We sell garden machines under our own brand and have them made under contract. We want a robotic lawn mower for family gardens that works unattended inside a buried boundary wire and charges itself.

1. Volume is 20,000 a year. Works cost is at most 260 euros, with battery, without the station.
2. It keeps a lawn of 1,000 m² in cut, working 12 hours a day, on slopes to 30 % and through passages 0.8 m wide.
3. It mows for 1.5 hours on a charge from a 20 V battery, and is full again within 2 hours. The cutter drive is rated at 60 W.
4. The owner sets the cutting height on the machine, without tools, from 25 mm or less to 50 mm or more.
5. It is at most 710 x 500 x 290 mm and 12 kg. One person carries it with a gloved hand.
6. It stays outdoors from spring to autumn in sun and rain, and is hosed clean: IPX5. It goes home when it rains.
7. It must pass IEC 60335-2-107. The blades stand still within 2 s of a press on the stop button or of a lift.
8. A stone or root must not wreck the cutter. The owner renews the cutting edges with one hand tool.
9. It steers clear of trees, people and furniture, and turns back if it touches something with its front or side.
10. It docks nose first on our present station. The tongue is 90 wide and 36 high, its middle 98 mm above the lawn, and enters up to 50 mm. Two upright contact plates on its end lie 40 mm apart, 104 mm above the lawn. They give 3.3 A at no more than 21.0 V.
11. A dealer changes the battery without uncovering the electronics.
12. The maker has presses, laser cutting, plastic and rubber moulding, a toolroom, turning and milling, painting, board assembly and a harness shop. Castings, extrusions, forgings, sintered and wire parts, springs, motors and battery packs come from suppliers.

# The design

**What the lawn and the slope ask**

I budget 10.6 kg, or 104 N. On 30 % the slope pulls with 104 x 0.287 = 30 N. With about 10 N of rolling drag in grass, the wheels must push 40 N.

At 0.36 m/s and a 220 mm cut, the mower sweeps 0.36 x 0.22 x 3600 = 285 m² an hour. Twelve hours hold four runs of 1.5 h, with three charges of 2 h between them. That is 1,710 m² of swath a day, 1.7 times the lawn, which leaves room for a random path.

**Where wheels and cutter go**

| Choice | Taken | Alternative | Why it loses |
|---|---|---|---|
| Running gear | two driven rear wheels, two front casters | four driven wheels | two more gearmotors add 1.7 kg: 12.3 kg, over the limit |
| Cutter | disc with three swinging blades | rigid bar | a stone meets the whole bar, about 23 J at 0.2 kg, instead of one 2.6 g blade, 0.65 J |
| Height | hand dial and cam | motor and spindle | a further motor, driver, sensor and lead, against the cost limit |
| Touch | whole shell floats | bumper strip on the nose | a post that rubs along the side goes unnoticed |

The gearmotors are 105 long and lie end to end across the tail, with 46 mm between them for leads. This gives 444 mm over the wheel covers. The cutter's spindle is 202 mm ahead of the axle. The casters' swivels are 355 ahead and 220 apart, so a swinging caster clears the cutter's shield by 11 mm.

**A floating shell over a sealed box**

Motors and main electronics sit in a tub closed by a lid. A 4 mm silicone cord is squeezed to 3 mm by 17 screws that stand outside it. The shell stands on four rubber buffers, 20 x 40. Two pegs under the nose carry magnets over Hall sensors, and oval rings end their travel at 10 mm fore and aft and 8 mm sideways. I estimate 13 N/mm for the four buffers together. With about 70 N on the drive wheels and a friction of 0.6, they push with 42 N before they slip, so the shell moves about 3 mm.

The skirt stands outside the wheel covers, by 22 mm at the top of the arches and 26 mm at its foot, which makes the mower 496 wide. Flanks 436 apart would leave the wheels 4 mm proud, and only wheel current would tell of a bump there. Pushed with 42 N level with the axle, the shell yields about 4 mm, so the wheels stay behind it. In a turn on the spot a tyre's rear corner swings 244 mm from the middle of the axle, and so does not reach what the flanks have passed.

Two ultrasonic heads on the hood, turned 18 degrees inward, look for obstacles before contact. Two electrodes in a drained dish at the tail sense rain.

**Drive wheels**

A wheel of 108 radius needs 40 x 0.108 / 2 = 2.2 N·m on the slope. The gearmotor is rated at 2.5 N·m, with 5 at peak, and turns at 32 rpm.

The gearbox does not carry the wheel. A separate 12 mm axle runs in two 6801 bearings, 14 mm apart. The wheel's middle overhangs the outer one by 30.5 mm. With the whole mower on one wheel, that bearing takes 104 x 44.5 / 14 = 331 N, against a static rating near 0.9 kN. At the circlip groove, 11.5 across, the axle sees 104 x 27.9 / 149 = 19 MPa. Across the slope, 30 N at the tread adds 231 N and 22 MPa. The groove's notch may raise the stress fourfold, to about 165 MPa, against some 240 that stainless 303 endures.

A steel hub inside the plastic wheel takes the axle's four flats, so the M6 screw clamps steel on steel.

**A cutter that hangs from its dial**

The blade motor drives the disc directly at 2300 rpm. The tips run at 26.5 m/s, and 0.2 N·m gives 1.8 N at a tip. The motor takes 60 W and delivers 48, so 12 W of heat stay in its cup.

The cup slides on three ribs with parallel flanks and 0.15 mm of play a side. A nose on its rim rests on a helical cam that rises 45 mm a turn. The dial turns 160 degrees each way, with nine clicks 5 mm apart. Lifting about 13 N takes 13 x 0.045 / 6.28 = 0.09 N·m before friction. Because the cutter only hangs, it can ride up over a bump, though by only 2 mm at the highest cut. A rubber bellows closes the gap round the cup.

The shield has a toothed skirt that reaches 3 mm below the blades. The blade circle ends about 125 mm inside the shell's flanks.

**Lift and stop**

Each caster's stem drops 10 mm when the nose leaves the lawn, and takes a magnet away from a sealed Hall switch. The stop cap, 83 x 47, works two switches in series. They clear a latch that shorts the motor phases without software. The blade motor gives 0.2 / 3 = 0.067 N·m/A, so it brakes with 16 V / 1.2 ohm = 13 A at first. For the 0.2 kg disc this means a time constant near 0.25 s.

**Materials and processes**

At 20,000 a year moulds with slides pay, so most shapes are mouldings.

| Pieces | Material | Process | What it asks of the shape |
|---|---|---|---|
| Hood, surround, rear insert, lid, dial and its plate and cap, stop cap, wheel covers | ASA, for the sun | injection moulding | even walls, draft; the slanted ultrasonic seats are drilled |
| Skirt; wheels | PP | injection moulding | slides for the skirt's wheel and charging openings |
| Tub, battery cover | PC-ABS | injection moulding | 1.5 degrees of draft on the tub, a slide for each axle seat |
| Motor cup, shield, bellows ring | PP-GF30 | injection moulding | four slides keep the flanks of the cup's ribs free of draft |
| Axle housings, caster forks, disc, cam bridge | PA6-GF30 | injection moulding | the housings' bearing and seal seats are bored in one chucking |
| Follower, caster wheels; height cam | PA6; acetal | injection moulding | follower and cam slide on each other, so their plastics are unlike |
| Tyres | TPE | moulded over the wheels | parted between two rows of lugs |
| Bellows, sonar sleeves; lid seal | EPDM; silicone | compression moulding | bellows and sleeves must strip out of the mould |
| Light lens; display pane; overlay | PC; PC; PET | moulded; die-cut; die-cut | |
| Battery gasket and pad | foam | die-cut | flat |
| Axles; disc hub | stainless 303; aluminium 6061 | turning | |
| Wheel hubs | stainless | sintering | straight sides along the press |
| Caster stems and pins, blade screws | stainless 304 | cold heading | round forms |
| Stop spring | stainless 304 | coiling | |
| Blades; charging contacts | stainless 420; phosphor bronze | stamping | strip of their own width |
| Four boards | FR4 | reflow | |

Motors, battery, bearings, shaft seals, buffers, ultrasonic heads, switches, glands and standard screws are bought.

**Leads, assembly and service**

Looms run along both sides of the tub to the main board. The blade motor's leads leave through a notch in the cup with a slack bow for the height travel. Four glands in the lid pass the lift sensors' leads and the shell's two. The shell's leads end in sealed plugs on the tub's flanks, within reach from below.

Drive units go into the tub first, then casters, cutter, contacts and boards. The lid follows with its console, then dial, blade disc, battery and wheels. The shell comes last, on four screws from below. The battery has its own well under the tub, behind a cover with six screws.

**Against the brief**

The model that follows does not yet have the changes asked for under charging, cutter rating and tail lift; all three hold up its release.

- Cost: not costed; the parts and their assembly must be priced against the 260 euros before release. The hand dial and two-wheel drive serve it.
- Lawn of 1,000 m²: to be tested. The swath is enough if the run time holds.
- Slope: torque met, 2.2 of 2.5 N·m at 10 N of drag. In a turn one wheel may need up to 40 x 0.108 = 4.3 N·m, within its peak of 5. Grip is in doubt: 40 N on about 70 N takes a friction of 0.57, nearly all of the 0.6 assumed, and wet grass may give less. The lugs and the weight on them must be settled by tests on a wet slope.
- Passage: met. At 496 wide it has 152 mm a side, and it can turn on the spot in about 0.71 m if it first keeps to one side.
- Run time: to be tested. 5 Ah lasts 1.5 h at 3.3 A on average; with all motors at rated load, 5 A, it lasts 1 h. If the lawn asks more than 3.3 A, the pack must grow, within what the station can fill in 2 h.
- Charging: missed as wired. The diode in its path takes about 0.4 V of the station's 21.0, so the cells stop near 4.1 V instead of 4.2, short of full. A FET must take the diode's place. The time, 5 / 3.3 = 1.5 h plus the taper, is to be tested.
- Voltage: met, 20 V. Cutter rating: missed, as the motor holds 60 W only until it is hot (see the weak spot below).
- Cutting height: met, 20 to 60 mm where 25 to 50 is asked, by hand.
- Size and mass: met, 637 x 496 x 255 mm of 710 x 500 x 290, and a budget of 10.6 kg of 12.
- Carrying: to be tested. The rear handle leaves about 100 x 40 mm for the fingers, but the shell's tail overhangs that room by about 8 mm, 20 mm above it. The handle's strength is open too, and must be worked out.
- IPX5 and going home in rain: to be tested. Sun: the PP of skirt and wheels, the PC-ABS of the handle, the PC of lens and pane and the PET of the overlay need UV-stabilised grades, still to be named.
- IEC 60335-2-107 and the 2 s stop: missed for a lift of the tail alone, which is told only by wheel current and tilt; the rest is to be tested. The handle lifts just there, and the wheels cannot drop as the casters do, so the tail needs a feeler on the lawn whose switch brakes the disc as theirs do. Where it hangs, and how it gives way when the mower backs up, are still to be worked out. The drop at which it trips must be tested against hollows in the lawn, and feeler, switch and lead add to the cost.
- Stones: to be tested. Blade change: met, three screws and one 3 mm key.
- Obstacles: sensing distance and touch threshold are to be tested. The flanks stand outside the wheels, so a post along the side meets the shell. The handle and the backs of the tyres stand behind the shell, so only wheel current tells of a bump there. A push level with the axle moves the pegs in the nose only half as far as one midway between the buffers, so the threshold must be tested there too.
- Boundary wire: to be tested. Two coils, on the sensor board's lead, are meant to find it.
- Station: met on level ground, with 4 mm above and below the tongue. The opening spans 76 to 120 mm above the lawn, and the contacts stand 40 apart at 95 to 113. They lie 45 mm behind the nose, so the tongue's 50 presses them back by 5.
- Battery change: met, from below, with the lid left shut.
- Known weak spot: the blade motor has no heat sink, so the processor must slow it when hot. To hold 60 W it needs a sealed metal path through the cup's floor to the air over the disc, at some mass and cost; whether the shield's 58 mm opening leaves it enough surface for 12 W is still to be shown.

design.py (build123d, millimetres) builds the pieces and their assembly, and ends with product, the parts list, where each made piece names the folder of its shop programs. Its other words: bodies: what moves as one, the first standing still; joins: how the copies of a body hold; joints: a tree, each at 0 in the pose drawn; holds_by: the pair that keeps a setting, or hand, or load; lifted: off the floor for this move; stops: copies that meet at the end of a range; followers: pushed along until they touch; rolls: how it runs on the floor; springs: their two ends; cables: drawn only; order: each copy with the way it comes from, and how far; show: about six seconds of the product at work; along: threaded on before the wire is fixed; yearly: how many are made in a year; spec: the ratings, loads, sizes and flows of such a product; drives: what moves each axis. Part 1 of 4:

FILE: design.py
import functools
import math

from build123d import *

# x runs across to the mower's left, the nose points to -y, and the origin lies on the lawn under the rear axle.

# ---------------------------------------------------------------- the shell's style lines
# Each line is a smooth curve, guided by 25 points from the middle of the nose, along the left side, to the middle of the tail.
# None: the line has faded there
FOOT = [(0, -459, 46), (41, -458, 46), (80, -454, 46), (103, -449, 46), (122, -442, 46), (153, -426, 46), (182, -398, 46), (204, -361, 45), (215, -312, 43),
        (227, -265, 41), (236, -225, 39), (243, -195, 38), (247, -170, 37), (248, -148, 37), (248, -126, 37), (248, -104, 37), (248, -80, 42), (248, -45, 85),
        (248, -5, 150), (248, 39, 198), (246, 66, 211), (214, 81, 207), (142, 105, 192), (70, 127, 170), (0, 131, 168)]
ARCH_EDGE = [*[None] * 10, (225, -221, 74), (233, -189, 79), (239, -177, 97), (242, -163, 126), (243, -150, 156), (244, -134, 187), (244, -98, 222), (244, -50, 242),
             (244, -3, 248), (244, 40, 242), (242, 62, 224), (209, 76, 220), (138, 100, 209), (68, 123, 204), (0, 127, 204)]
ARCH_ROOT = [(0, -452, 100), (40, -451, 100), (79, -447, 100), (101, -442, 100), (119, -436, 100), (149, -420, 100), (177, -394, 100), (197, -357, 100), (208, -310, 97),
             (210, -263, 95), (209, -220, 94), (203, -192, 99), (192, -177, 121), (182, -165, 150), (177, -152, 179), (173, -136, 207), (166, -99, 230), (162, -53, 244),
             (160, -7, 249), (153, 37, 248), (139, 65, 244), (118, 85, 240), (86, 101, 235), (44, 111, 230), (0, 113, 230)]
WALL_TOP = [(0, -450, 132), (40, -449, 132), (79, -445, 132), (101, -440, 132), (118, -434, 132), (148, -418, 133), (176, -392, 136), (196, -355, 138), (206, -309, 138),
            (207, -263, 135), (204, -227, 129), (199, -207, 120), (192, -194, 131), (181, -181, 151), (170, -165, 178), (162, -143, 206), *[None] * 9]
SHOULDER = [(0, -443, 150), (39, -442, 150), (75, -438, 150), (95, -433, 151), (110, -427, 151), (139, -410, 155), (170, -384, 161), (190, -348, 168), (199, -306, 172),
            (199, -262, 174), (195, -235, 173), (190, -217, 173), (183, -202, 178), (174, -187, 189), (164, -169, 203), (152, -145, 219), (143, -104, 233), (138, -56, 243),
            (135, -11, 247), (129, 30, 248), (117, 55, 246), (101, 72, 244), (73, 83, 243), (37, 89, 242), (0, 90, 242)]
CROWN = [(0, -407, 171), (36, -406, 171), (72, -402, 172), (90, -399, 173), (99, -395, 174), (120, -381, 183), (139, -357, 195), (155, -324, 205), (165, -286, 209),
         (166, -250, 211), (162, -225, 212), (158, -207, 214), (153, -192, 217), (146, -177, 221), (137, -160, 226), (127, -139, 231), (118, -103, 238), (114, -57, 243),
         (111, -15, 247), (107, 22, 248), (98, 43, 248), (85, 56, 249), (61, 64, 249), (31, 68, 250), (0, 69, 250)]
SURROUND_EDGE = [(0, -372, 185), (34, -371, 186), (68, -368, 187), (85, -364, 189), (92, -359, 193), (98, -348, 203), (106, -329, 213), (114, -301, 219), (120, -266, 223),
                 (124, -235, 227), (124, -212, 230), (122, -196, 232), (117, -182, 234), (109, -166, 236), (100, -151, 237), (91, -134, 238), (90, -102, 240), (89, -58, 244),
                 (88, -18, 246), (86, 14, 248), (80, 32, 249), (69, 41, 251), (49, 45, 253), (24, 47, 254), (0, 47, 254)]
BROW = [(0, -368, 209), (32, -367, 210), (62, -363, 212), (78, -357, 213), (87, -351, 214), (94, -341, 215), (100, -322, 217), *[None] * 18]
WELL_RIM = [(0, -304, 216), (24, -303, 216), (46, -302, 217), (58, -299, 218), (66, -295, 219), (73, -289, 220), (80, -280, 222), (85, -262, 224), (89, -240, 227),
            (93, -218, 230), (96, -200, 233), (96, -187, 234), (92, -175, 236), (86, -162, 237), (81, -148, 238), (76, -132, 239), (74, -100, 242), (73, -58, 246),
            (73, -19, 248), (72, 8, 250), (67, 23, 251), (59, 30, 252), (43, 33, 254), (21, 34, 255), (0, 34, 255)]
WELL_FOOT = [(0, -272, 209), (18, -272, 209), (36, -271, 209), (46, -269, 209), (53, -267, 210), (59, -263, 211), (63, -258, 212), (65, -248, 214), (65, -230, 216),
             (65, -212, 218), (65, -196, 220), (65, -183, 221), (65, -171, 222), (64, -159, 223), (64, -146, 224), (64, -130, 226), (63, -100, 229), (62, -58, 233),
             (61, -21, 235), (59, 2, 236), (55, 12, 237), (48, 17, 238), (35, 18, 240), (18, 18, 240), (0, 18, 240)]
TAIL = len(FOOT) - 1
# the hood's seam: (place along the lines, share of the way from the arch's root to the surround)
SEAM = [(0, 0.58), (0.7, 0.58), (1.5, 0.52), (2.3, 0.17), (4, 0.17), (7.6, 0.2), (8.4, 0.07), (9, 0.08), (10.6, 0.15), (12.6, 0.15), (14.2, 0.2), (15.4, 0.22), (17, 0.2), (TAIL, 0.2)]
SHELL_WALL, SHELL_GAP = 2.8, 0.5
BAND_TOP, BAND_BEVEL, BAND_STEP, BAND_FADE = 0.5, 0.7, 3.5, (7.5, 11)  # the bumper band: shares of the way from foot to arch's edge, its step, and where it fades
CREASE_AT, CREASE_HIGH, CREASE_TIP = 3, 1.3, 0.6  # a crease runs from each corner of the surround toward the nose
LEDGE, LEDGE_FALL = 18, 5  # the skirt runs on under the hood, and so far under the surround
DECK_Y, DECK_Z, DECK_SLOPE = -60, 226, 0.108  # the console's deck is level behind DECK_Y, and falls toward the nose
LIP_GAP = 2.2  # between the surround's lip and that deck


def between(first, middle, last, share=0.5):
    return [m or tuple(p + (q - p) * share for p, q in zip(a, b)) for a, m, b in zip(first, middle, last)]


def eased(f):
    f = min(max(f, 0), 1)
    return f * f * (3 - 2 * f)


ARCH_EDGE, WALL_TOP, BROW = between(FOOT, ARCH_EDGE, ARCH_ROOT, 0.7), between(ARCH_ROOT, WALL_TOP, SHOULDER, 0.45), between(SURROUND_EDGE, BROW, WELL_RIM)
UP = Vector(0, 0, 1)


def line_at(line, u):
    """The point at u on a style line: a cubic B-spline that runs on in mirror image past both ends."""
    guides = [(-line[1][0], *line[1][1:]), *line, (-line[-2][0], *line[-2][1:])]
    i = min(max(int(u), 0), TAIL - 1)
    f = u - i
    weights = ((1 - f) ** 3, 3 * f**3 - 6 * f * f + 4, -3 * f**3 + 3 * f * f + 3 * f + 1, f**3)
    return Vector(*(sum(w * p[k] for w, p in zip(weights, guides[i:])) / 6 for k in range(3)))


@functools.cache
def crown_knots(u):
    root, top, shoulder, crown, edge = (line_at(line, u) for line in (ARCH_ROOT, WALL_TOP, SHOULDER, CROWN, SURROUND_EDGE))
    return root, top, (top + shoulder) / 2, shoulder, (shoulder + crown) / 2, crown, edge


def crown_at(u, t):
    """The flowing top of the shell, from the arch's root (t = 0) to the surround (t = 1)."""
    knots, i = crown_knots(u), min(max(int(3 * t), 0), 2)
    f = 3 * t - i
    return knots[2 * i] * (1 - f) ** 2 + knots[2 * i + 1] * (2 * f * (1 - f)) + knots[2 * i + 2] * (f * f)


def crown_frame(u, t):
    """Point, outward normal, and mm for a unit of t."""
    p = crown_at(u, t)
    along, across = crown_at(u + 0.001, t) - p, (crown_at(u, t + 0.001) - p) * 1000
    return p, along.cross(across).normalized(), across.length


def crown_run(u, t0, t1, depth, count):
    """Points from t0 to t1, depth under the skin."""
    return [p - n * depth for p, n, _ in (crown_frame(u, t0 + (t1 - t0) * k / (count - 1)) for k in range(count))]


@functools.cache
def plane_above(surface, x, y):
    """The plane that touches surface(u, t) above (x, y)."""
    u, t = min(((k, j / 5) for k in range(TAIL + 1) for j in range(2, 6)), key=lambda s: math.dist(tuple(surface(*s))[:2], (x, y)))
    for _ in range(6):
        p = surface(u, t)
        a, b = (surface(u + 0.001, t) - p) * 1000, (surface(u, t + 0.001) - p) * 1000
        dx, dy, det = x - p.X, y - p.Y, a.X * b.Y - a.Y * b.X
        u, t = u + (dx * b.Y - dy * b.X) / det, t + (a.X * dy - a.Y * dx) / det
    return Plane(p, z_dir=a.cross(b))


def seam_at(u, mm=0.0):
    """t of the hood's seam, its corners rounded, or so many mm past it."""
    def straight(v):
        v = TAIL - abs(TAIL - abs(v))
        (u0, t0), (u1, t1) = next(pair for pair in zip(SEAM, SEAM[1:]) if v <= pair[1][0])
        return t0 + (t1 - t0) * (v - u0) / (u1 - u0)
    t = sum(straight(u + k * 0.04) * (6 - abs(k)) for k in range(-5, 6)) / 36
    return t + mm / crown_frame(u, t)[2]


def inset(profile, u, depth):
    """The corners of profile(u), depth under the skin, with mitres at its creases."""
    here, ahead = profile(u), profile(u + 0.001)
    sides = [[(ahead[j] - here[j]).cross(here[k + 1] - here[k]).normalized() for j in (k, k + 1)] for k in range(len(here) - 1)]
    pairs = [(sides[0][0],) * 2, *((a[1], b[0]) for a, b in zip(sides, sides[1:])), (sides[-1][1],) * 2]
    return [p - (a + b) * (depth / (1 + a.dot(b))) for p, (a, b) in zip(here, pairs)]


def skirt_profile(u):
    """Foot, top of the band, top of its bevel, arch's edge, arch's root, and the way on from there."""
    foot, edge = line_at(FOOT, u), line_at(ARCH_EDGE, u)
    out = (line_at(FOOT, u + 0.001) - foot).cross(UP).normalized()
    step = BAND_STEP * eased((BAND_FADE[1] - u) / (BAND_FADE[1] - BAND_FADE[0]))
    return [foot, foot + (edge - foot) * BAND_TOP + out * (step * BAND_TOP), foot + (edge - foot) * BAND_BEVEL - out * (step * (1 - BAND_BEVEL)),
            edge, crown_at(u, 0), crown_at(u, 0.01)]


def skirt_inside(u, depth):
    points = inset(skirt_profile, u, depth)[:5]
    return [Vector(points[0].X, points[0].Y, line_at(FOOT, u).Z), *points[1:]]


def deck_z(y):
    return DECK_Z + DECK_SLOPE * min(y - DECK_Y, 0)


def surround_at(u, t):
    """The surround's crowned top, from the brow (t = 0) to the rim of the well (t = 1)."""
    brow = line_at(BROW, u)
    span = line_at(WELL_RIM, u) - brow
    return brow + span * t + UP * (t * (1 - t) * span.length**2 / 320)


def surround_profile(u):
    """Outer edge, brow, three points over the crowned top, rim of the well, its foot, and the lip."""
    edge, foot = line_at(SURROUND_EDGE, u), line_at(WELL_FOOT, u)
    edge += (crown_at(u, 1.001) - edge).normalized() * SHELL_GAP
    inward = (line_at(WELL_FOOT, u + 0.001) - foot).cross(-UP).normalized()
    drop = foot.Z - deck_z(foot.Y) - LIP_GAP
    return [edge, *(surround_at(u, k / 4) for k in range(5)), foot, foot + inward * (0.1 * drop) - UP * drop]


def rib(u, *runs, close=True):
    """A section through the shell: each run of points is a curve, and straight lines join the runs."""
    runs = [[Vector(0, p.Y, p.Z) if u in (0, TAIL) else p for p in run] for run in runs]
    edges = []
    for run, following in zip(runs, runs[1:] + (runs[:1] if close else [None])):
        if len(run) > 1:
            edges.append(Edge.make_spline(run, parameters=[k / (len(run) - 1) for k in range(len(run))]))
        if following:
            edges.append(Edge.make_line(run[-1], following[0]))
    return Wire(edges)


def corners(points):
    return [[p] for p in points]


def stations(count, first=0, last=TAIL):
    return [first + (last - first) * k / count for k in range(count + 1)]


def crown_face(depth, first, last):
    """A patch of the skin, depth under it, to trim other bodies with."""
    return Shell.make_loft([rib(u, crown_run(u, 0.05, 1.05, depth, 16), close=False) for u in stations(16, first, last)]).face()


UNDER_TOP, UNDER_BOTTOM = SHELL_WALL + SHELL_GAP, 2 * SHELL_WALL + SHELL_GAP  # depths of the skirt where it lies under the hood


def ledge_at(u, t):
    """The top of the skirt's ledge under the surround, from its root (t = 0) to its edge (t = 1)."""
    edge, normal, _ = crown_frame(u, 1)
    span = min(u, TAIL - u, 2) + 0.001  # a long chord, so that the edge rounds the corners
    root, inward = edge - normal * UNDER_TOP, (crown_at(u + span, 1) - crown_at(u - span, 1)).cross(-UP).normalized()
    return root + (edge + inward * LEDGE - UP * (UNDER_TOP + LEDGE_FALL) - root) * t


def ledge_under(u, depth):
    """Its edge, depth lower, and a little drawn back."""
    end = ledge_at(u, 1)
    back = ledge_at(u, 0) - end
    return end + Vector(back.X, back.Y, 0).normalized() * (depth / 10) - UP * depth


def drawn_back(u, t):
    """Where a wall's underside ends if its top ends at t: a little short of it, which gives the edge its draft."""
    p, normal, _ = crown_frame(u, t)
    inward = (crown_at(u + 0.001, t) - p).cross(-UP).normalized()
    return t + (SHELL_WALL * normal.dot(inward) - 0.25) / ((crown_at(u, t + 0.001) - p) * 1000).dot(inward)


def skirt_rib(u):
    outside, inside, seam = skirt_profile(u)[:5], skirt_inside(u, SHELL_WALL), seam_at(u, -SHELL_GAP)
    top, bottom = crown_run(u, seam, 1, UNDER_TOP, 14), crown_run(u, seam_at(u, -3), 1 - 1 / crown_frame(u, 1)[2], UNDER_BOTTOM, 14)
    onward = (crown_at(u, 0.001) - outside[4]) * 1000
    mitre = (inside[4] - outside[4]).dot(onward) / onward.length**2
    return rib(u, *corners(outside[:4]), crown_run(u, 0, seam, 0, 7), top, [ledge_at(u, 1)], [ledge_under(u, SHELL_WALL)], bottom[::-1],
               [inside[4], *crown_run(u, mitre, seam_at(u, -6), SHELL_WALL, 6)[1:]][::-1], *corners(inside[3::-1]))


def hood_top(u):
    seam, rise = seam_at(u), CREASE_HIGH * eased((u - CREASE_AT) / 0.4) * eased((CREASE_AT + 2.4 - u) / 2)
    return [p + UP * (rise * eased((seam + (1 - seam) * k / 13 - CREASE_TIP) / (1 - CREASE_TIP) * 1.3)) for k, p in enumerate(crown_run(u, seam, 1, 0, 14))]


def hood_rib(u):
    return rib(u, hood_top(u), crown_run(u, seam_at(u), drawn_back(u, 1), SHELL_WALL, 14)[::-1])


def surround_rib(u):
    outside, inside = surround_profile(u), inset(surround_profile, u, SHELL_WALL)
    return rib(u, outside[:1], outside[1:6], *corners(outside[6:]), *corners(inside[:5:-1]), inside[5:0:-1], inside[:1])


# ---------------------------------------------------------------- features that many mouldings share
DRAFT = 1  # degrees, on bosses, ribs and bores
SCREWS = {2.9: (6.4, 2.3, 3.3), 3.5: (7.4, 2.7, 4.1), 4.2: (8.6, 3.3, 4.8)}  # thread-forming screw: boss, pilot hole, clearance hole
FLIP = Rot(180, 0, 0)


def lean(height, draft=DRAFT):
    return abs(height) * math.tan(math.radians(draft))


def pairs(points):
    """Each point and its mirror image on the right side."""
    return [(side * p[0], *p[1:]) for p in points for side in (1, -1)]


def mirrored(*solids):
    return [copy for solid in solids for copy in (solid, solid.mirror(Plane.YZ))]


def ring_of(count, radius, start=0):
    return [(radius * math.cos(math.radians(start + 360 * k / count)), radius * math.sin(math.radians(start + 360 * k / count))) for k in range(count)]


def peg(at, d, tip, root, draft=DRAFT):
    """A round boss or core pin along z: d across at the height tip, and growing by its draft toward root."""
    plane = Plane((at[0], at[1], tip), z_dir=(0, 0, root - tip))
    return Solid.make_cone(d / 2, d / 2 + lean(root - tip, draft), abs(root - tip), plane) if draft else Solid.make_cylinder(d / 2, abs(root - tip), plane)


def outline(points, z=0, grow=0):
    """A closed outline through corners (x, y, radius) listed anticlockwise, grown outward."""
    edges, arcs = [], []
    for a, b, c in zip(points[-1:] + points[:-1], points, points[1:] + points[:1]):
        p = Vector(b[0], b[1], z)
        come, go = (p - Vector(a[0], a[1], z)).normalized(), (Vector(c[0], c[1], z) - p).normalized()
        turn = math.atan2(come.cross(go).Z, come.dot(go))
        out = (come + go).cross(UP).normalized()
        p += out * (grow / math.cos(turn / 2))
        r = b[2] + math.copysign(1, turn) * grow if len(b) > 2 and b[2] else 0
        reach = r * math.tan(abs(turn) / 2)
        arcs.append((p - come * reach, p - out * math.copysign(r / math.cos(turn / 2) - r, turn), p + go * reach) if r else (p,))
    for arc, following in zip(arcs, arcs[1:] + arcs[:1]):
        edges += [*([Edge.make_three_point_arc(*arc)] if len(arc) > 1 else []), Edge.make_line(arc[-1], following[0])]
    return Wire(edges)


def oblong(x0, x1, y0, y1, r=0):
    return [(x0, y0, r), (x1, y0, r), (x1, y1, r), (x0, y1, r)]


def slab(points, tip, root, draft=DRAFT, grow=0):
    """An outline drawn along z: as given (and grown) at the height tip, and growing by its draft toward root."""
    if not draft:
        return Solid.extrude(Face(outline(points, tip, grow)), (0, 0, root - tip))
    return Solid.make_loft([outline(points, tip, grow), outline(points, root, grow + lean(root - tip, draft))], ruled=True)


def web(a, b, thick, tip, root, draft=0.5):
    """A rib from a to b in plan, thick at its tip."""
    across = Vector(b[1] - a[1], a[0] - b[0]).normalized() * (thick / 2)
    return slab([(p[0] + s * across.X, p[1] + s * across.Y) for p, s in ((a, 1), (b, 1), (b, -1), (a, -1))], tip, root, draft)


def turned(points):
    """A profile of corners (r, z) or (r, z, radius), listed anticlockwise, revolved about z."""
    return Solid.revolve(Plane.XZ * Face(outline(points)), 360, Axis.Z)


def side_of(solid, tool, upper):
    """What lies above, or below, a plane or a patch of skin."""
    return sorted(solid.split(tool, keep=Keep.ALL), key=lambda s: s.center().Z)[-1 if upper else 0]


def under_skin(solid, at, depth, surface=crown_at):
    return side_of(solid, plane_above(surface, *at).offset(-depth), False)


def cut(*tools):
    add(list(tools), mode=Mode.SUBTRACT)


# ---------------------------------------------------------------- shell
WHEEL_R = 108
AXLE_Z = WHEEL_R
ARCH_R, ARCH_FROM = 124, 178  # the wheel's opening, and the x from which it is cut
ARCH_TOE = [(-120, 30), (-60, 30), (-60, 70), (-103, 59)]  # takes the point off the skirt's corner: y, z
MOUTH = [(-54, 76, 9), (54, 76, 9), (65, 93, 14), (53, 120, 8), (-53, 120, 8), (-65, 93, 14)]  # charging opening: x, z, radius
MOUTH_Y = -436
VENTS = [[(-288, 124, 3), (-264, 127, 1), (-271, 140, 1), (-311, 138, 0.8)], [(-258, 127, 1), (-235, 129, 1), (-236, 142, 1), (-265, 140, 1)],
         [(-229, 129, 1), (-207, 132, 12), (-191, 148, 0.6), (-229, 141, 1)]]  # y, z, radius
VENT_FROM, VENT_BEVEL = 178, 1.6
POD_TOE = 18  # the ultrasonic heads look inward
POD = Location((152, -347, 192), (0, 0, -POD_TOE))  # the middle of the left pod's face
POD_BASE, POD_ROOF = [(-21, -20), (23.5, -20), (23.5, 84, 19), (-21, 84, 19)], [(-14, -20), (17, -20), (17, 49, 13), (-14, 49, 13)]
POD_FOOT, POD_TOP, POD_ROUND, POD_FACE_DRAFT = -30, 17, 10, 2
SCOOP_TIP, SCOOP_VALLEY, SCOOP_FLOOR, SCOOP_BANK = (-16, -62, -23.5), (-10, 0, -9), (24, 0, -20.5), (-16.5, 0, 7)  # the hollow ahead of a pod
POD_WINDOW = [(-23, -64, 4), (-6, -64, 8), (15, -38, 30), (24, -6, 20), (21, 28, 6), (-23, 28, 6)]  # in the skirt
SONAR_D, SONAR_LONG, SONAR_SEAT, SONAR_AIM = 14, 12, 16, Rot(90 - POD_FACE_DRAFT, 0, 0)  # each head stands square to its pod's face
HOOD_SCREWS = [(62, -417), (152, -250), (122, -110), (112, 28)]
SURROUND_SCREWS = [(107, -296), (115, -228), (82, -100), (77, 10)]
INSERT_SCREWS = [(42, 84)]
SHELL_SCREW, SHELL_BOSS_DROP, CUP_BORE, CUP_WALL = 3.5, 16, 10, 2.4
INSERT_PLAN = [(0, 69), (62, 69, 18), (68, 98, 5), (30, 107, 60), (0, 107)]  # its left half
INSERT_TOP, INSERT_GAP = 3.3, 0.5
DISH_Y, DISH_Z, DISH_WALL, ELECTRODE_X = 94, 237.5, 2.4, 8  # the rain sensor
DISH_WINDOW_Z = 225  # the foot of its window in hood and skirt
DISH = oblong(-15, 15, DISH_Y - 6, DISH_Y + 6, 4)
DISH_GUTTER = oblong(-4, 4, DISH_Y, INSERT_PLAN[-1][1])  # level with the dish's floor: the rain runs out between the electrodes and down the tail
BUFFERS = [(162, -282, 144), (152, 75, 174)]  # the shell floats on four rubber buffers: x, y, height of the foot
BUFFER_D, BUFFER_HIGH, BUFFER_PLATE, BUFFER_THREAD, BUFFER_STUD, BUFFER_NUT = 20, 40, 2, 6, 10, 6  # type B: a stud above, a tapped hole below
STUD_INSERT, STUD_BOSS = (8, 9.5), 14  # heat-set insert M6: its hole and length
BUMP_PEG, BUMP_PEG_D, BUMP_PEG_Z, BUMP, SIDE_BUMP = (38, -374), 14, 159, 10, 8  # each peg carries a magnet, and travels so far in its ring
MAGNET_D, MAGNET_H, MAGNET_Z, MAGNET_BEAD = 10, 3, BUMP_PEG_Z + 0.8, 9.4  # it is pressed in past a bead
LIGHT_Z, LIGHT_LONG, LIGHT_HIGH, LIGHT_Y, LIGHT_R = 200, 150, 11, -370.5, 380  # the light bar: its middle, size, front and radius in plan
LIGHT_SCREW, LIGHT_SCREWS, SHELF = 2.9, [(23, -343)], 2  # the lens's tabs lie between two lamps
BADGE, BADGE_DEEP = [(0, -339), (53, -339, 3), (53, -322, 3), (0, -322)], 0.6  # the left half of a recess for the maker's label
GRAIN_END, GRAIN_PITCH, GRAIN_WIDE, GRAIN_DEEP = 7.6, 4.5, 1.5, 0.3  # fine grooves run aslant over the surround's front, back to this place along the lines


def cup_floor(at):
    return round(plane_above(crown_at, abs(at[0]), at[1]).origin.Z) - SHELL_BOSS_DROP


def stud_seat(buffer):
    return buffer[2] + BUFFER_HIGH


def arch_at(u, t):
    """The flare of the wheel arch, from its edge (t = 0) to its root (t = 1)."""
    return line_at(ARCH_EDGE, u) * (1 - t) + crown_at(u, 0) * t


def shell_boss(at, depth, surface=crown_at, deep=11.8):
    """A screw boss that hangs from a wall whose middle lies depth under the skin, and its pilot hole."""
    boss, pilot, _ = SCREWS[SHELL_SCREW]
    floor = cup_floor(at)
    return under_skin(peg(at, boss, floor, floor + 30, 0.5), at, depth, surface), peg(at, pilot, floor + deep, floor - 1, 0.5)


def cup_bore(at, grow=0):
    floor = cup_floor(at) - grow
    return peg(at, CUP_BORE + 2 * grow, floor, floor + 28, 1.5)


def pod(wall=0):
    """The left pod, or its hollow."""
    body = Solid.make_loft([outline(POD_BASE, POD_FOOT - wall / 4, -wall), outline(POD_ROOF, POD_TOP - wall, -0.85 * wall)], ruled=True)
    body = body.fillet(POD_ROUND - wall, [e for e in body.edges().group_by(Axis.Z)[-1] if e.center().Y > 0])
    return POD * body.split(pod_face(wall), keep=Keep.TOP)


def pod_face(behind=0):
    return Plane((0, behind, 0), z_dir=(0, 1, -lean(1, POD_FACE_DRAFT)))


def scoop(wall=0):
    """The hollow ahead of the left pod, or what backs it."""
    tip, valley, floor, bank = map(Vector, (SCOOP_TIP, SCOOP_VALLEY, SCOOP_FLOOR, SCOOP_BANK))
    body = Solid.make_box(62, 76, 60, Plane((-28, -68, -42)))
    for normal in ((floor - valley).cross(valley - tip).normalized(), (valley - tip).cross(bank - valley).normalized()):
        body = body.split(Plane(valley - normal * wall, z_dir=normal), keep=Keep.TOP)
    body = body.fillet(3 + wall, [min(body.edges(), key=lambda e: e.distance_to((tip + valley) / 2))])
    return POD * body.split(pod_face(wall), keep=Keep.BOTTOM)


def along_x(solid):
    """Turns a solid that is drawn in (y, z) and along z, to run along x."""
    return Plane.YZ * solid


def along_y(solid):
    """Turns a solid that is drawn in (x, z) and along z, to run toward the nose."""
    return Plane.XZ * solid


def flank_x(y, z):
    """How far out the skin lies at a place on the left flank."""
    u, t = 9, 0.2
    for _ in range(12):
        p = crown_at(u, t)
        a, b = (crown_at(u + 0.001, t) - p) * 1000, (crown_at(u, t + 0.001) - p) * 1000
        dy, dz, det = y - p.Y, z - p.Z, a.Y * b.Z - a.Z * b.Y
        u, t = u + (dy * b.Z - dz * b.Y) / det, t + (a.Y * dz - a.Z * dy) / det
    return p.X


def vents(grow=0):
    """The three openings in the left flank, with a bevel that follows the skin."""
    def section(vent, wider, x):
        return Wire([Edge.make_spline([Vector(x(p.X, p.Y), p.X, p.Y) for p in (edge @ (k / 4) for k in range(5))], parameters=[k / 4 for k in range(5)]) for edge in outline(vent, 0, wider + grow).edges()])
    return [Solid.make_loft([section(vent, 0, lambda y, z: VENT_FROM + grow), section(vent, 0, lambda y, z: flank_x(y, z) - VENT_BEVEL),
                             section(vent, VENT_BEVEL + 0.6, lambda y, z: flank_x(y, z) + 0.6), section(vent, VENT_BEVEL + 0.6, lambda y, z: 280)], ruled=True) for vent in VENTS]


def wheel_opening():
    return along_x(peg((0, AXLE_Z), 2 * ARCH_R, ARCH_FROM, 290, 0) + slab(ARCH_TOE, ARCH_FROM, 290, 0))


def mouth():
    return along_y(slab(MOUTH, -MOUTH_Y, 530, 0))


def dish(grow, floor, plan=DISH):
    return slab(plan, floor, DISH_Z + 20, 3, grow)


def dish_window():
    return dish(DISH_WALL + 0.6, DISH_WINDOW_Z)


def pod_window():
    return POD * slab(POD_WINDOW, -45, 30, 3, -1)


@functools.cache
def half_hood():
    with BuildPart() as hood:
        add(Solid.make_loft([hood_rib(u) for u in stations(96)]))
        add(side_of(pod(), crown_face(1.9, 3, 10), True))
        add(side_of(scoop(SHELL_WALL), crown_face(0.9, 2.5, 9), False))
        cut(scoop())
        cut(pod(SHELL_WALL))
        bosses = [shell_boss(at, SHELL_WALL / 2) for at in HOOD_SCREWS]
        add([boss for boss, _ in bosses])
        cut(*vents(), *[pilot for _, pilot in bosses], dish_window(), *[cup_bore(at) for at in INSERT_SCREWS])
    return hood.part


def whole(half, other=None):
    """A left half and the mirror image of itself or of another, sewn into one solid."""
    left, right = ([face for face in part.faces() if max(abs(v.X) for v in face.vertices()) > 0.001 or abs(face.center().X) > 0.001] for part in (half, other or half))
    with BuildPart() as both:
        add(Solid(Shell(left + [face.mirror(Plane.YZ) for face in right])), clean=False)
    return both.part


def make_hood():
    with BuildPart() as hood:
        add(half_hood())
        cut(POD * SONAR_AIM * peg((0, 0), SONAR_SEAT, -SHELL_WALL - 2, 2, 0))  # drilled: no slide runs at the pod's angle
    return whole(hood.part)


def stud_boss(buffer, depth, surface):
    (hole, long), seat = STUD_INSERT, stud_seat(buffer)
    return under_skin(peg(buffer, STUD_BOSS, seat, 270, 0.5), buffer[:2], depth, surface) - (peg(buffer, hole, seat + long + 1, seat - 1, 0) + peg(buffer, hole - 1, seat + 30, seat, 0.5))


def bump_peg():
    seat, bore, bead = MAGNET_Z + MAGNET_H, MAGNET_D / 2 - 0.02, MAGNET_BEAD / 2
    socket = turned([(0, BUMP_PEG_Z - 1), (bead + 1.4, BUMP_PEG_Z - 1), (bead, BUMP_PEG_Z + 0.4), (bead, MAGNET_Z), (bore, MAGNET_Z), (bore, seat), (0, seat)])
    hollow = Pos(BUMP_PEG) * socket + peg(BUMP_PEG, MAGNET_D - 2, seat + 30, seat - 1, 0.5)
    return under_skin(under_skin(peg(BUMP_PEG, BUMP_PEG_D, BUMP_PEG_Z, 200, 0.5), BUMP_PEG, UNDER_BOTTOM - 1), BUMP_PEG, SHELL_WALL / 2, ledge_at) - hollow


@functools.cache
def half_skirt():
    cups = HOOD_SCREWS + SURROUND_SCREWS + INSERT_SCREWS
    with BuildPart() as skirt:
        add((Solid.make_loft([skirt_rib(u) for u in stations(96)]) - wheel_opening()).fix())
        cut(mouth(), pod_window(), dish_window())
        add([*(under_skin(cup_bore(at, CUP_WALL), at, UNDER_TOP + 1) for at in HOOD_SCREWS + INSERT_SCREWS), *(under_skin(cup_bore(at, CUP_WALL), at, 1.7, ledge_at) for at in SURROUND_SCREWS),
             stud_boss(BUFFERS[0], UNDER_BOTTOM - 1, crown_at), stud_boss(BUFFERS[1], SHELL_WALL / 2, arch_at), bump_peg()])
        cut(*[cup_bore(at) + peg(at, SCREWS[SHELL_SCREW][2], cup_floor(at) + 1, cup_floor(at) - 4, 0) for at in cups])
    return skirt.part


def make_skirt():
    return whole(half_skirt())


def light_slot(grow=0, reach=400):
    r = LIGHT_HIGH / 2
    return along_y(slab(oblong(-LIGHT_LONG / 2, LIGHT_LONG / 2, LIGHT_Z - r, LIGHT_Z + r, r - 0.5), 350, reach, 0, grow))


def surround_floor(depth, last):
    """The surround's crowned top from the nose back to last, depth lower."""
    return Shell.make_loft([rib(u, [surround_at(u, k / 4) - UP * depth for k in range(5)], close=False) for u in stations(round(2.5 * last), 0, last)]).face()


def slanted(field, middle, count, pitch, wide, hand=1):
    """What strips at 45 degrees take of a field; stubs are left out, unless they run on across the middle."""
    strips = [web((-200, middle + k * pitch * math.sqrt(2) + hand * 200), (200, middle + k * pitch * math.sqrt(2) - hand * 200), wide, 180, 280, 0) for k in range(-count, count + 1)]
    return [piece for piece in (field & Compound(strips)).solids() if piece.bounding_box().size.X > 2 * wide or abs(piece.bounding_box().min.X) < 0.01]


def grain(hand):
    runs = [[Vector(p.X, p.Y, 200) for p in (surround_at(u, t) for u in stations(20, 0, GRAIN_END))] for t in (0.05, 0.9)]
    field = side_of(Solid.extrude(Face(rib(None, runs[0], runs[1][::-1])), (0, 0, 40)), surround_floor(GRAIN_DEEP, 8), True)
    return slanted(field, BADGE[0][1] + 1.5, 32, GRAIN_PITCH, GRAIN_WIDE, hand)


@functools.cache
def half_surround(hand=1):
    """The halves differ in the slant of their grooves."""
    boss, pilot, _ = SCREWS[LIGHT_SCREW]
    shelf_top = LIGHT_Z + SHELF / 2
    with BuildPart() as surround:
        add(Solid.make_loft([surround_rib(u) for u in stations(60)]))
        bosses = [shell_boss(at, SHELL_WALL / 4, surround_at) for at in SURROUND_SCREWS]
        add([boss for boss, _ in bosses] + [under_skin(peg(at, boss, shelf_top, 230, 0.5), at, SHELL_WALL / 2, surround_at) for at in LIGHT_SCREWS])
        cut(*[hole for _, hole in bosses], *[peg(at, pilot, shelf_top + 9, shelf_top - 1, 0.5) for at in LIGHT_SCREWS], light_slot(0.2),
            side_of(slab(BADGE, 205, 225, 0), surround_floor(BADGE_DEEP, 5), True))
        cut(*grain(hand))
    return surround.part


def make_surround():
    return whole(half_surround(), half_surround(-1))


@functools.cache
def half_insert():
    middle = -(INSERT_TOP + INSERT_GAP) / 2
    with BuildPart() as insert:
        add(side_of(side_of(slab(INSERT_PLAN, 220, 270, 0), tail_face(-INSERT_TOP), False), tail_face(-INSERT_GAP), True))
        bosses = [shell_boss(at, middle, deep=SHELL_BOSS_DROP + 1) for at in INSERT_SCREWS]
        add([side_of(dish(DISH_WALL, DISH_Z - DISH_WALL).split(Plane.YZ), tail_face(middle), False), *(boss for boss, _ in bosses)])
        cut(dish(0, DISH_Z) + dish(0, DISH_Z, DISH_GUTTER) + peg((ELECTRODE_X, DISH_Y), 4.3, DISH_Z + 1, DISH_Z - 4, 0), *[pilot for _, pilot in bosses])
    return insert.part


def tail_face(depth):
    """The skin round the tail, depth lower."""
    return Shell.make_loft([rib(u, [crown_at(u, k / 10) - UP * (depth * 1.1) for k in range(10)], close=False) for u in stations(10, 20)]).face()


def make_rear_insert():
    return whole(half_insert())


# ---------------------------------------------------------------- fittings of the shell
LENS_THICK, LENS_BULGE, LENS_TAB = 4.5, 1.2, 10
BOARD = 1.6
LIGHT_BOARD_HALF, LIGHT_BOARD_BACK, LIGHT_BOARD_R = 70, -328, LIGHT_R - LENS_THICK - 1.5
LAMPS, LAMP_PITCH, LAMP_DOME = 6, 23, (9, 1)
LAMP_ANGLES = [math.degrees(math.asin((k - (LAMPS - 1) / 2) * LAMP_PITCH / LIGHT_R)) for k in range(LAMPS)]
SLEEVE_FLANGE, SLEEVE_SQUEEZE, BEZEL_D, BEZEL = 18, 0.3, 21, 0.8
PENNY_WASHER = (4.3, 20, 1.25)  # DIN 522
INSERT_TIGHT = 0.08  # a heat-set insert is drawn this much over its hole; the crests of its knurl, 0.7 over, sink into the melt


def spun(*points):
    """To be turned about z, inside a builder: a half section of corners (r, z) or (r, z, radius), listed anticlockwise."""
    with BuildSketch(Plane.XZ) as section:
        add(Face(outline(list(points))))
    return section.sketch


def make_light_lens():
    half, back = LIGHT_HIGH / 2 + 0.5, LIGHT_R - LENS_THICK
    with BuildPart() as lens:
        add(Pos(0, LIGHT_Y + LIGHT_R, LIGHT_Z) * turned([(back + 0.2, -half), (LIGHT_R - LENS_BULGE, -half), (LIGHT_R + 0.3, 0, 14), (LIGHT_R - LENS_BULGE, half), (back + 0.2, half), (back, 0)]))
        add(light_slot(), mode=Mode.INTERSECT)
        dome = turned([(0, LIGHT_R - 3), (LAMP_DOME[0] / 2, LIGHT_R - 3), (LAMP_DOME[0] / 2, LIGHT_R + LAMP_DOME[1], 3.2), (0, LIGHT_R + LAMP_DOME[1])])
        add([Pos(0, LIGHT_Y + LIGHT_R, LIGHT_Z) * Rot(0, 0, angle) * along_y(dome) for angle in LAMP_ANGLES])
        for x, y in pairs(LIGHT_SCREWS):
            tab = [(x - LENS_TAB / 2, LIGHT_Y + LENS_THICK), (x + LENS_TAB / 2, LIGHT_Y + LENS_THICK), (x + LENS_TAB / 2, y + 5, 3), (x - LENS_TAB / 2, y + 5, 3)]
            add(slab(tab, LIGHT_Z - SHELF / 2, LIGHT_Z + SHELF / 2, 0))
            cut(peg((x, y), SCREWS[LIGHT_SCREW][2], LIGHT_Z - SHELF, LIGHT_Z + SHELF, 0))
    return lens.part


def make_light_board():
    with BuildPart() as board:
        with BuildSketch():
            with Locations((0, LIGHT_Y + LIGHT_R)):
                Circle(LIGHT_BOARD_R)
            with Locations((0, LIGHT_BOARD_BACK)):
                Rectangle(2 * LIGHT_BOARD_HALF, 60, align=(Align.CENTER, Align.MAX), mode=Mode.INTERSECT)
            with Locations(*pairs(LIGHT_SCREWS)):
                Circle(1.6, mode=Mode.SUBTRACT)
        extrude(amount=BOARD)
    return board.part


def make_sonar():
    """z = 0 on the pod's face."""
    with BuildPart() as can:
        revolve(spun((0, BEZEL - SONAR_LONG), (SONAR_D / 2, BEZEL - SONAR_LONG), (SONAR_D / 2, BEZEL, 0.6), (0, BEZEL)), Axis.Z)
    return can.part


def make_sonar_sleeve():
    """A grommet with a bezel in front of the pod's face and a bead behind it."""
    bore, outside, wall, back = (SONAR_D - SLEEVE_SQUEEZE) / 2, (SONAR_SEAT + SLEEVE_SQUEEZE) / 2, SHELL_WALL + 0.2, BEZEL - SONAR_LONG
    with BuildPart() as sleeve:
        revolve(spun((4, back - 1.5), (outside - 0.4, back - 1.5), (outside, -wall - 3), (SLEEVE_FLANGE / 2, -wall - 0.8), (outside, -wall), (outside, 0), (BEZEL_D / 2, 0), (BEZEL_D / 2 - 0.3, BEZEL),
                     (bore, BEZEL), (bore, back), (4, back)), Axis.Z)
    return sleeve.part


def make_buffer_plate(stud):
    """A steel end of a buffer, with its face on z = 0: it has a stud, or else a closed bush that lies in the rubber."""
    r, thread = BUFFER_D / 2 - 0.3, BUFFER_THREAD / 2
    with BuildPart() as plate:
        if stud:
            revolve(spun((0, -BUFFER_STUD), (thread - 0.7, -BUFFER_STUD), (thread, 0.7 - BUFFER_STUD), (thread, 0), (r, 0), (r, BUFFER_PLATE), (0, BUFFER_PLATE)), Axis.Z)
        else:
            revolve(spun((0, BUFFER_NUT), (thread, BUFFER_NUT), (thread, 0), (r, 0), (r, BUFFER_PLATE), (thread + 1.7, BUFFER_PLATE), (thread + 1.7, BUFFER_NUT + 1), (0, BUFFER_NUT + 1)), Axis.Z)
    return plate.part


def make_buffer_rubber():
    r, bush, top = BUFFER_D / 2, BUFFER_THREAD / 2 + 1.72, BUFFER_HIGH - BUFFER_PLATE
    with BuildPart() as rubber:
        revolve(spun((0, BUFFER_NUT + 1.02), (bush, BUFFER_NUT + 1.02), (bush, BUFFER_PLATE), (r, BUFFER_PLATE), (r, top), (0, top)), Axis.Z)
    return rubber.part


# ---------------------------------------------------------------- drive wheels; z runs outward along the axle, from the wheel's inner face
WHEEL_X, WHEEL_WIDE, WHEEL_ROLL = 174, 46, 1.3
TREAD_R, LUGS, LUG_ROOT, LUG_TIP, LUG_CORNER = 97, 24, 6, 2, 2.5
RING_R, RING_BORE, DRUM_R, DRUM_WALL = 95, 91, 90.5, 3.4
WEB_TOP, WEB, WHEEL_RIBS, WHEEL_BOSS_WALL, WHEEL_BOSS_Z = 34, 3.5, 10, 2.8, 8
WHEEL_HEX, WHEEL_NECK, WHEEL_PRESS, WHEEL_GRIP = 22, 16, 0.1, 10  # a steel hub takes the axle's flats and the screw's force
SPOKES, SPOKE_ROOT, SPOKE_TIP = 5, (18, 10.5), 3  # a spoke's half widths, at its root (along, across) and at the rim
POCKET_R, POCKET_FLOOR, POCKET_BANK = 79, 37.5, 4
PAD, PAD_TOP = [(27, 20, 1.5), (31, 15, 1.5), (68, 13, 1.5), (66, 25, 1.5), (31, 33, 1.5)], 39  # the wheel shows through the cover, beside each spoke
COVER_TOP, COVER_WALL, COVER_STEP_R, COVER_STEP, BADGE_R, BADGE_TOP = 45.5, 2.2, 85, 0.8, 24, 48
HOOK_X, HOOK_THICK, HOOK_WIDE, HOOK_BARB, HOOK_Z = 84.2, 1.2, 10, 0.8, WEB_TOP - WEB - 0.1  # two hooks of the cover catch behind the web
COVER_ROOF = COVER_TOP - COVER_WALL - COVER_STEP / 2
AXLE_D, AXLE_FLATS, AXLE_SCREW, WASHER = 12, 9.5, 6, (6.4, 25, 1.5)  # DIN 522 M6


def about_z(shape, count, start=0):
    return [Rot(0, 0, start + 360 * k / count) * shape for k in range(count)]


def four_flats(d, across, low, high):
    return peg((0, 0), d, low, high, 0) & slab(oblong(-across / 2, across / 2, -across / 2, across / 2), low, high, 0)


def six_sides(across, r=0):
    return [(x, y, r) for x, y in ring_of(6, across / math.sqrt(3))]


def axle_socket(low, high):
    return four_flats(AXLE_D + 0.1, AXLE_FLATS + 0.08, low, high)


def make_wheel_hub():
    under = WEB_TOP - WEB
    with BuildPart() as hub:
        add([slab(six_sides(WHEEL_HEX, 1.5), WHEEL_BOSS_Z, under, 0), peg((0, 0), WHEEL_NECK, WEB_TOP, under - 1, 0)])
        cut(axle_socket(WHEEL_BOSS_Z - 1, under), peg((0, 0), AXLE_SCREW + 0.4, under - 1, WEB_TOP + 1, 0), peg((0, 0), AXLE_FLATS - 0.5, WHEEL_BOSS_Z + 2, WHEEL_BOSS_Z - 1, 45))
    return hub.part


@functools.cache
def make_wheel():
    under = WEB_TOP - WEB
    with BuildPart() as wheel:
        revolve(spun((0, under), (DRUM_R - DRUM_WALL - 0.3, under), (DRUM_R - DRUM_WALL + 0.3, 0), (DRUM_R - 0.3, 0), (DRUM_R, under), (RING_R, under), (RING_R - 0.2, WHEEL_WIDE),
                     (RING_BORE + 0.3, WHEEL_WIDE, 0.8), (RING_BORE, WEB_TOP), (0, WEB_TOP)), Axis.Z)
        add([slab(six_sides(WHEEL_HEX, 1.5), WHEEL_BOSS_Z, under + 1, 0.5, WHEEL_BOSS_WALL), *about_z(web((WHEEL_HEX / 2, 0), (DRUM_R - 2, 0), 2, WHEEL_BOSS_Z + 2, under + 1), WHEEL_RIBS, -90),
             *about_z(slab(PAD, PAD_TOP, WEB_TOP - 1, 2), SPOKES, -90),
             *about_z(web((DRUM_R - 1, 0), (DRUM_R + 1.5, 0), 2.4, 4, under + 1), 3 * SPOKES, -78)])  # keys in the tyre
        cut(slab(six_sides(WHEEL_HEX, 1.5), WHEEL_BOSS_Z, under, 0, -WHEEL_PRESS / 2) + slab(six_sides(WHEEL_HEX, 1.5), under - WHEEL_GRIP, WHEEL_BOSS_Z - 1, 0.5, -WHEEL_PRESS / 2), peg((0, 0), WHEEL_NECK + 0.3, under - 1, WEB_TOP + 1, 0),
            *about_z(slab([p[:2] for p in PAD], PAD_TOP - 2.8, under - 1, 2, -2.8) - web((0, 0), (DRUM_R, 0), 2, 0, PAD_TOP).rotate(Axis.Z, 36), SPOKES, -90),
            *about_z(slab(oblong(HOOK_X - HOOK_THICK - HOOK_BARB - 0.6, HOOK_X + 0.02, -HOOK_WIDE / 2 - 0.4, HOOK_WIDE / 2 + 0.4), under - 0.5, WEB_TOP + 0.5, 0.5), 2))
    return wheel.part


def lug(side):
    """From the tread's middle line to one flank."""
    def section(z, less, lower):
        root, tip = LUG_ROOT / 2 - less, LUG_TIP / 2 - less
        return outline([(TREAD_R - 1.2, -root - 0.2), (WHEEL_R - lower, -tip), (WHEEL_R - lower, tip), (TREAD_R - 1.2, root + 0.2)], WHEEL_WIDE / 2 + side * z)
    straight = WHEEL_WIDE / 2 - 0.4 - LUG_CORNER
    return Solid.make_loft([section(0, 0, 0), section(straight, lean(straight, 0.6), lean(straight, 0.6)), section(straight + LUG_CORNER, lean(straight + LUG_CORNER, 0.6), LUG_CORNER)], ruled=True)


def make_tyre():
    edge = TREAD_R - lean(WHEEL_WIDE / 2, 0.6)
    with BuildPart() as tyre:
        revolve(spun((DRUM_R - 1, 0), (edge, 0), (TREAD_R, WHEEL_WIDE / 2), (edge, WHEEL_WIDE - 0.2), (RING_R - 0.6, WHEEL_WIDE - 0.2), (RING_R - 0.6, WEB_TOP - 1), (DRUM_R - 1, WEB_TOP - 1)), Axis.Z)
        add([*about_z(lug(1), LUGS), *about_z(lug(-1), LUGS, 180 / LUGS)])
        cut(make_wheel())
    return tyre.part


def cover_pocket(wall=0):
    """The hollows between the spokes, or what backs them."""
    def edge(z):
        bank = POCKET_BANK * (COVER_TOP - z) / (COVER_TOP - POCKET_FLOOR) - wall * 1.1
        half, r = math.radians(180 / SPOKES), POCKET_R - bank
        slope = (SPOKE_TIP - SPOKE_ROOT[1]) / (POCKET_R - SPOKE_ROOT[0])
        across = lambda along: SPOKE_ROOT[1] + slope * (along - SPOKE_ROOT[0]) + bank
        apex, swept = across(0) / (math.sin(half) - slope * math.cos(half)), half - math.asin(across(r) / r)
        tip, first, last = Vector(apex, 0, z), *(Vector(r * math.cos(swept), s * r * math.sin(swept), z) for s in (-1, 1))
        return Wire([Edge.make_line(tip, first), Edge.make_three_point_arc(first, (r, 0, z), last), Edge.make_line(last, tip)])
    return about_z(Solid.make_loft([edge(POCKET_FLOOR - wall), edge(COVER_TOP + 0.5 - wall)], ruled=True), SPOKES, 180 / SPOKES - 90)


def hook_window():
    """The gap in the cover's rim, outside each hook."""
    return slab(oblong(HOOK_X, 2 * RING_R, -HOOK_WIDE / 2 - 0.6, HOOK_WIDE / 2 + 0.6), HOOK_Z, COVER_ROOF, 0)


def make_wheel_cover():
    r, back, tip = RING_BORE - 0.55, HOOK_X - HOOK_THICK, HOOK_Z - 2.6
    pentagon = [(x, y, 2) for x, y in ring_of(SPOKES, BADGE_R, 180 / SPOKES - 90)]
    hook = [(back + 0.1, tip), (HOOK_X - 0.3, tip), (HOOK_X + HOOK_BARB, HOOK_Z - 0.5), (HOOK_X + HOOK_BARB, HOOK_Z), (HOOK_X, HOOK_Z), (HOOK_X, COVER_ROOF + 1), (back - 0.1, COVER_ROOF + 1)]
    with BuildPart() as cover:
        revolve(spun((0, POCKET_FLOOR - COVER_WALL), (r - 3, POCKET_FLOOR - COVER_WALL), (r - 3, WEB_TOP), (r, WEB_TOP),
                     (r - 0.15, COVER_TOP - 0.2), (r - 0.7, COVER_TOP + COVER_STEP / 2), (COVER_STEP_R + 1, COVER_TOP + COVER_STEP / 2), (COVER_STEP_R, COVER_TOP - COVER_STEP / 2), (POCKET_R + 2, COVER_TOP - COVER_STEP / 2),
                     (POCKET_R - 4, COVER_TOP), (0, COVER_TOP)), Axis.Z)
        cut(*cover_pocket())
        add(slab(pentagon, BADGE_TOP, POCKET_FLOOR - 1, 14, -2))
        cut(peg((0, 0), 2 * (r - COVER_WALL - 0.2), COVER_ROOF, WEB_TOP - 1).cut(*cover_pocket(COVER_WALL)) + slab([p[:2] for p in pentagon], BADGE_TOP - COVER_WALL, WEB_TOP - 1, 14, -2 - COVER_WALL),
            *about_z(slab(PAD, WEB_TOP, COVER_TOP, 0, 0.45), SPOKES, -90))
        cut(*about_z(hook_window(), 2))
        add(about_z(along_y(slab(hook, -HOOK_WIDE, HOOK_WIDE, 0)) & slab(oblong(0, RING_R, -HOOK_WIDE / 2, HOOK_WIDE / 2), tip, COVER_ROOF + 1, 0.5), 2))
    return cover.part

# ---------------------------------------------------------------- drive units; z runs outward from the gearbox's face. All of it
GEARBOX_X, GEARMOTOR_D, GEARBOX_LONG, GEARMOTOR_LONG = 128, 42, 52, 105
PILOT_D, PILOT_HIGH, GEARBOX_HOLES = 25, 2, ring_of(4, 18, 45)  # 42 mm planetary gearbox: 25 pilot, four M4 on 36
SHAFT_D, SHAFT_LONG, KEY, KEY_TOP = 8, 19, 3, 5.2  # key DIN 6885 3 x 3
KEYWAY_END, KEYWAY_RELIEF = SHAFT_LONG - 2, 3.3  # the broach runs out in a cross hole
HOUSING_FLOOR, SPIGOT_D, SPIGOT_LONG, HOUSING_FLANGE, HOUSING_HALF, HOUSING_SCREW_AT = 3.5, 50, 22, 4, 30, 23
HOUSING_SCREWS = [(a * HOUSING_SCREW_AT, b * HOUSING_SCREW_AT) for a in (1, -1) for b in (1, -1)]
HOUSING_RING = (52, 2)  # O-ring: bore, cord
SCREW_SEAL = (4.1, 7, 1)  # bonded seal M4, under each screw that goes through a wall into a gearmotor
AXLE_BEARING, AXLE_BEARINGS_Z = (12, 14.9, 21, 5), (22, 36)  # 6801: bore, inner ring, outside, width
SEAL_OD, SEAL_WIDE, AXLE_SEAL_Z = 22, 7, 44.5
TUBE_D, AXLE_HEAD_D, AXLE_HEAD_Z, CLIP_GROOVE = 27.6, 14.5, 3, (11.5, 1.1)  # DIN 471 12 x 1
AXLE_END = WHEEL_X - GEARBOX_X + WEB_TOP - WEB
AXLE_FLAT_LONG, AXLE_THREAD, AXLE_BORE_END, AXLE_CLIP_Z = 24, 15, SHAFT_LONG + 0.5, AXLE_BEARINGS_Z[1] + AXLE_BEARING[3] + 0.1
HOUSING_END, BEARING_SEAT, SEAL_SEAT = AXLE_SEAL_Z + SEAL_WIDE + 0.5, AXLE_BEARING[2] - 0.08, SEAL_OD - 0.1  # all three seats are bored after moulding, in one chucking
BIG_SCREW = 4.2


def make_axle_housing(stock=0):
    (inner, outer), wide, seat, lip = AXLE_BEARINGS_Z, AXLE_BEARING[3], BEARING_SEAT / 2 - stock, SEAL_SEAT / 2 - stock
    end, top, groove, shoulder, slope = HOUSING_END, SPIGOT_LONG + HOUSING_FLANGE, HOUSING_RING[0] / 2 - 0.2, AXLE_BEARING[2] / 2 - 0.8, stock / 4
    floor = SPIGOT_LONG + 0.78 * HOUSING_RING[1]
    with BuildPart() as housing:
        add([slab(oblong(-HOUSING_HALF, HOUSING_HALF, -HOUSING_HALF, HOUSING_HALF, 7), top, SPIGOT_LONG), peg((0, 0), SPIGOT_D - lean(2 * SPIGOT_LONG, 0.5), 0, SPIGOT_LONG, 0.5)])
        chamfer(housing.edges().group_by(Axis.Z)[0], 0.8)
        cut(peg((0, 0), SPIGOT_D - 6, HOUSING_FLOOR, top + 1, 0.5))
        add([peg((0, 0), TUBE_D, end, HOUSING_FLOOR - 1, 0.5), *about_z(web((12.5, 0), (SPIGOT_D / 2 - 2, 0), 2.2, top - 1, HOUSING_FLOOR - 1), 4)])
        revolve(spun((0, -1), (PILOT_D / 2 + 0.17, -1), (PILOT_D / 2 + 0.12, PILOT_HIGH + 0.3), (BEARING_SEAT / 2 + 0.6, PILOT_HIGH + 0.6), (BEARING_SEAT / 2 + 0.3, inner - 1), (seat + slope, inner), (seat, inner + wide),
                     (shoulder, inner + wide), (shoulder - 0.12, (inner + wide + outer) / 2), (shoulder, outer), (seat, outer), (seat + slope, AXLE_SEAL_Z - 1), (seat + slope + 0.25, AXLE_SEAL_Z), (lip, AXLE_SEAL_Z),
                     (lip + slope, end - 0.8), (SEAL_SEAT / 2 + 0.7, end + 0.6), (0, end + 0.6)), Axis.Z, mode=Mode.SUBTRACT)
        revolve(spun((groove - 0.1, SPIGOT_LONG - 1), (groove + 2.7, SPIGOT_LONG - 1), (groove + 2.55, floor), (groove + 0.05, floor)), Axis.Z, mode=Mode.SUBTRACT)
        cut(*[peg(at, 4.4, -1, HOUSING_FLOOR + 0.1, 0) for at in GEARBOX_HOLES], *[peg(at, SCREWS[BIG_SCREW][2], SPIGOT_LONG - 1, top + 1, 0) for at in HOUSING_SCREWS])
    return housing.part


def make_axle():
    r, head, clip = AXLE_D / 2, AXLE_HEAD_D / 2, AXLE_CLIP_Z
    with BuildPart() as axle:
        revolve(spun((0, AXLE_HEAD_Z), (head - 0.4, AXLE_HEAD_Z), (head, AXLE_HEAD_Z + 0.4), (head, AXLE_BEARINGS_Z[0]), (r, AXLE_BEARINGS_Z[0]), (r, clip), (CLIP_GROOVE[0] / 2, clip),
                     (CLIP_GROOVE[0] / 2, clip + CLIP_GROOVE[1]), (r, clip + CLIP_GROOVE[1]), (r, AXLE_END - 0.8), (r - 0.8, AXLE_END), (0, AXLE_END)), Axis.Z)
        cut(peg((0, 0), SHAFT_D + 0.02, 0, AXLE_BORE_END, 0), peg((0, 0), SHAFT_D - 0.2, 0, AXLE_BORE_END + 0.6, 0), slab(oblong(0, KEY_TOP + 0.2, -KEY / 2, KEY / 2), 0, KEYWAY_END, 0),
            along_x(peg((0, KEYWAY_END), KEYWAY_RELIEF, 0, head + 1, 0)), peg((0, 0), AXLE_SCREW, AXLE_END - AXLE_THREAD, AXLE_END + 1, 0),
            peg((0, 0), AXLE_SCREW - 1, AXLE_END - AXLE_THREAD - 3, AXLE_END, 0), peg((0, 0), AXLE_D + 2, AXLE_END - AXLE_FLAT_LONG, AXLE_END + 1, 0) - four_flats(AXLE_D + 4, AXLE_FLATS, 0, AXLE_END + 2))
    return axle.part


def motor_case(d, long, seams, holes):
    """A motor's case behind its face at z = 0, with the pilot and tapped holes."""
    with BuildPart() as case:
        revolve(spun((0, -long), (d / 2, -long, 1.5), (d / 2, 0, 0.5), (PILOT_D / 2, 0), (PILOT_D / 2, PILOT_HIGH), (SHAFT_D / 2 + 0.05, PILOT_HIGH), (SHAFT_D / 2 + 0.05, -20), (0, -20)), Axis.Z)
        cut(*[turned(oblong(d / 2 - 0.4, d, -z - 0.3, -z + 0.3)) for z in seams], *[peg(at, 4, -8, 1, 0) for at in holes])
    return case.part


def make_gearmotor():
    return motor_case(GEARMOTOR_D, GEARMOTOR_LONG, (10, GEARBOX_LONG - 6, GEARBOX_LONG, GEARMOTOR_LONG - 10), GEARBOX_HOLES)


def make_gearmotor_shaft():
    with BuildPart() as shaft:
        revolve(spun((0, -20), (SHAFT_D / 2, -20), (SHAFT_D / 2, SHAFT_LONG - 0.5), (SHAFT_D / 2 - 0.5, SHAFT_LONG), (0, SHAFT_LONG)), Axis.Z)
        add(slab(oblong(0, KEY_TOP, -KEY / 2 + 0.01, KEY / 2 - 0.01), AXLE_HEAD_Z + 1.5, SHAFT_LONG - 2.5, 0))
    return shaft.part


# ---------------------------------------------------------------- casters; the origin lies on the lawn under the stem. All of it
CASTER = (110, -355)
CASTER_R, CASTER_WIDE, CASTER_HUB, CASTER_WALL, TRAIL = 35, 26, 29.2, 3.2, 22
FORK_IN, FORK_OUT, CROWN_Z, CROWN_THICK, FORK_TOP = 15, 18.7, 73, 4, 86
PIN_D, PIN_HEAD, PIN_CLIP = 6, (10, 2), (5, 11, 0.7)  # DIN 6799 5: groove, outside, thickness
STEM_D, STEM_COLLAR, STEM_CLIP = 8, (10.4, 2), (7, 14, 0.9)  # DIN 6799 7
STEM_BUSH, BUSH_FLANGE, STEM_PLAY = (8, 10, 10), (15, 1), 0.25  # flanged plain bush 8 x 10 x 10; the stem falls freely in it, pressed in and wet
TOWER_FOOT, RIM_Z = FORK_TOP + STEM_COLLAR[1] + BUSH_FLANGE[1], 148
CASTER_DROP, LIFT_MAGNET = 10, (5, 3)  # off the lawn a caster drops onto its clip, and takes the magnet in its stem away from the lift sensor
STEM_FOOT, STEM_CLIP_Z = CROWN_Z + 0.5, RIM_Z + BUSH_FLANGE[1] + CASTER_DROP
STEM_TOP, MAGNET_SEAT = STEM_CLIP_Z + 5, LIFT_MAGNET[0] + 0.15
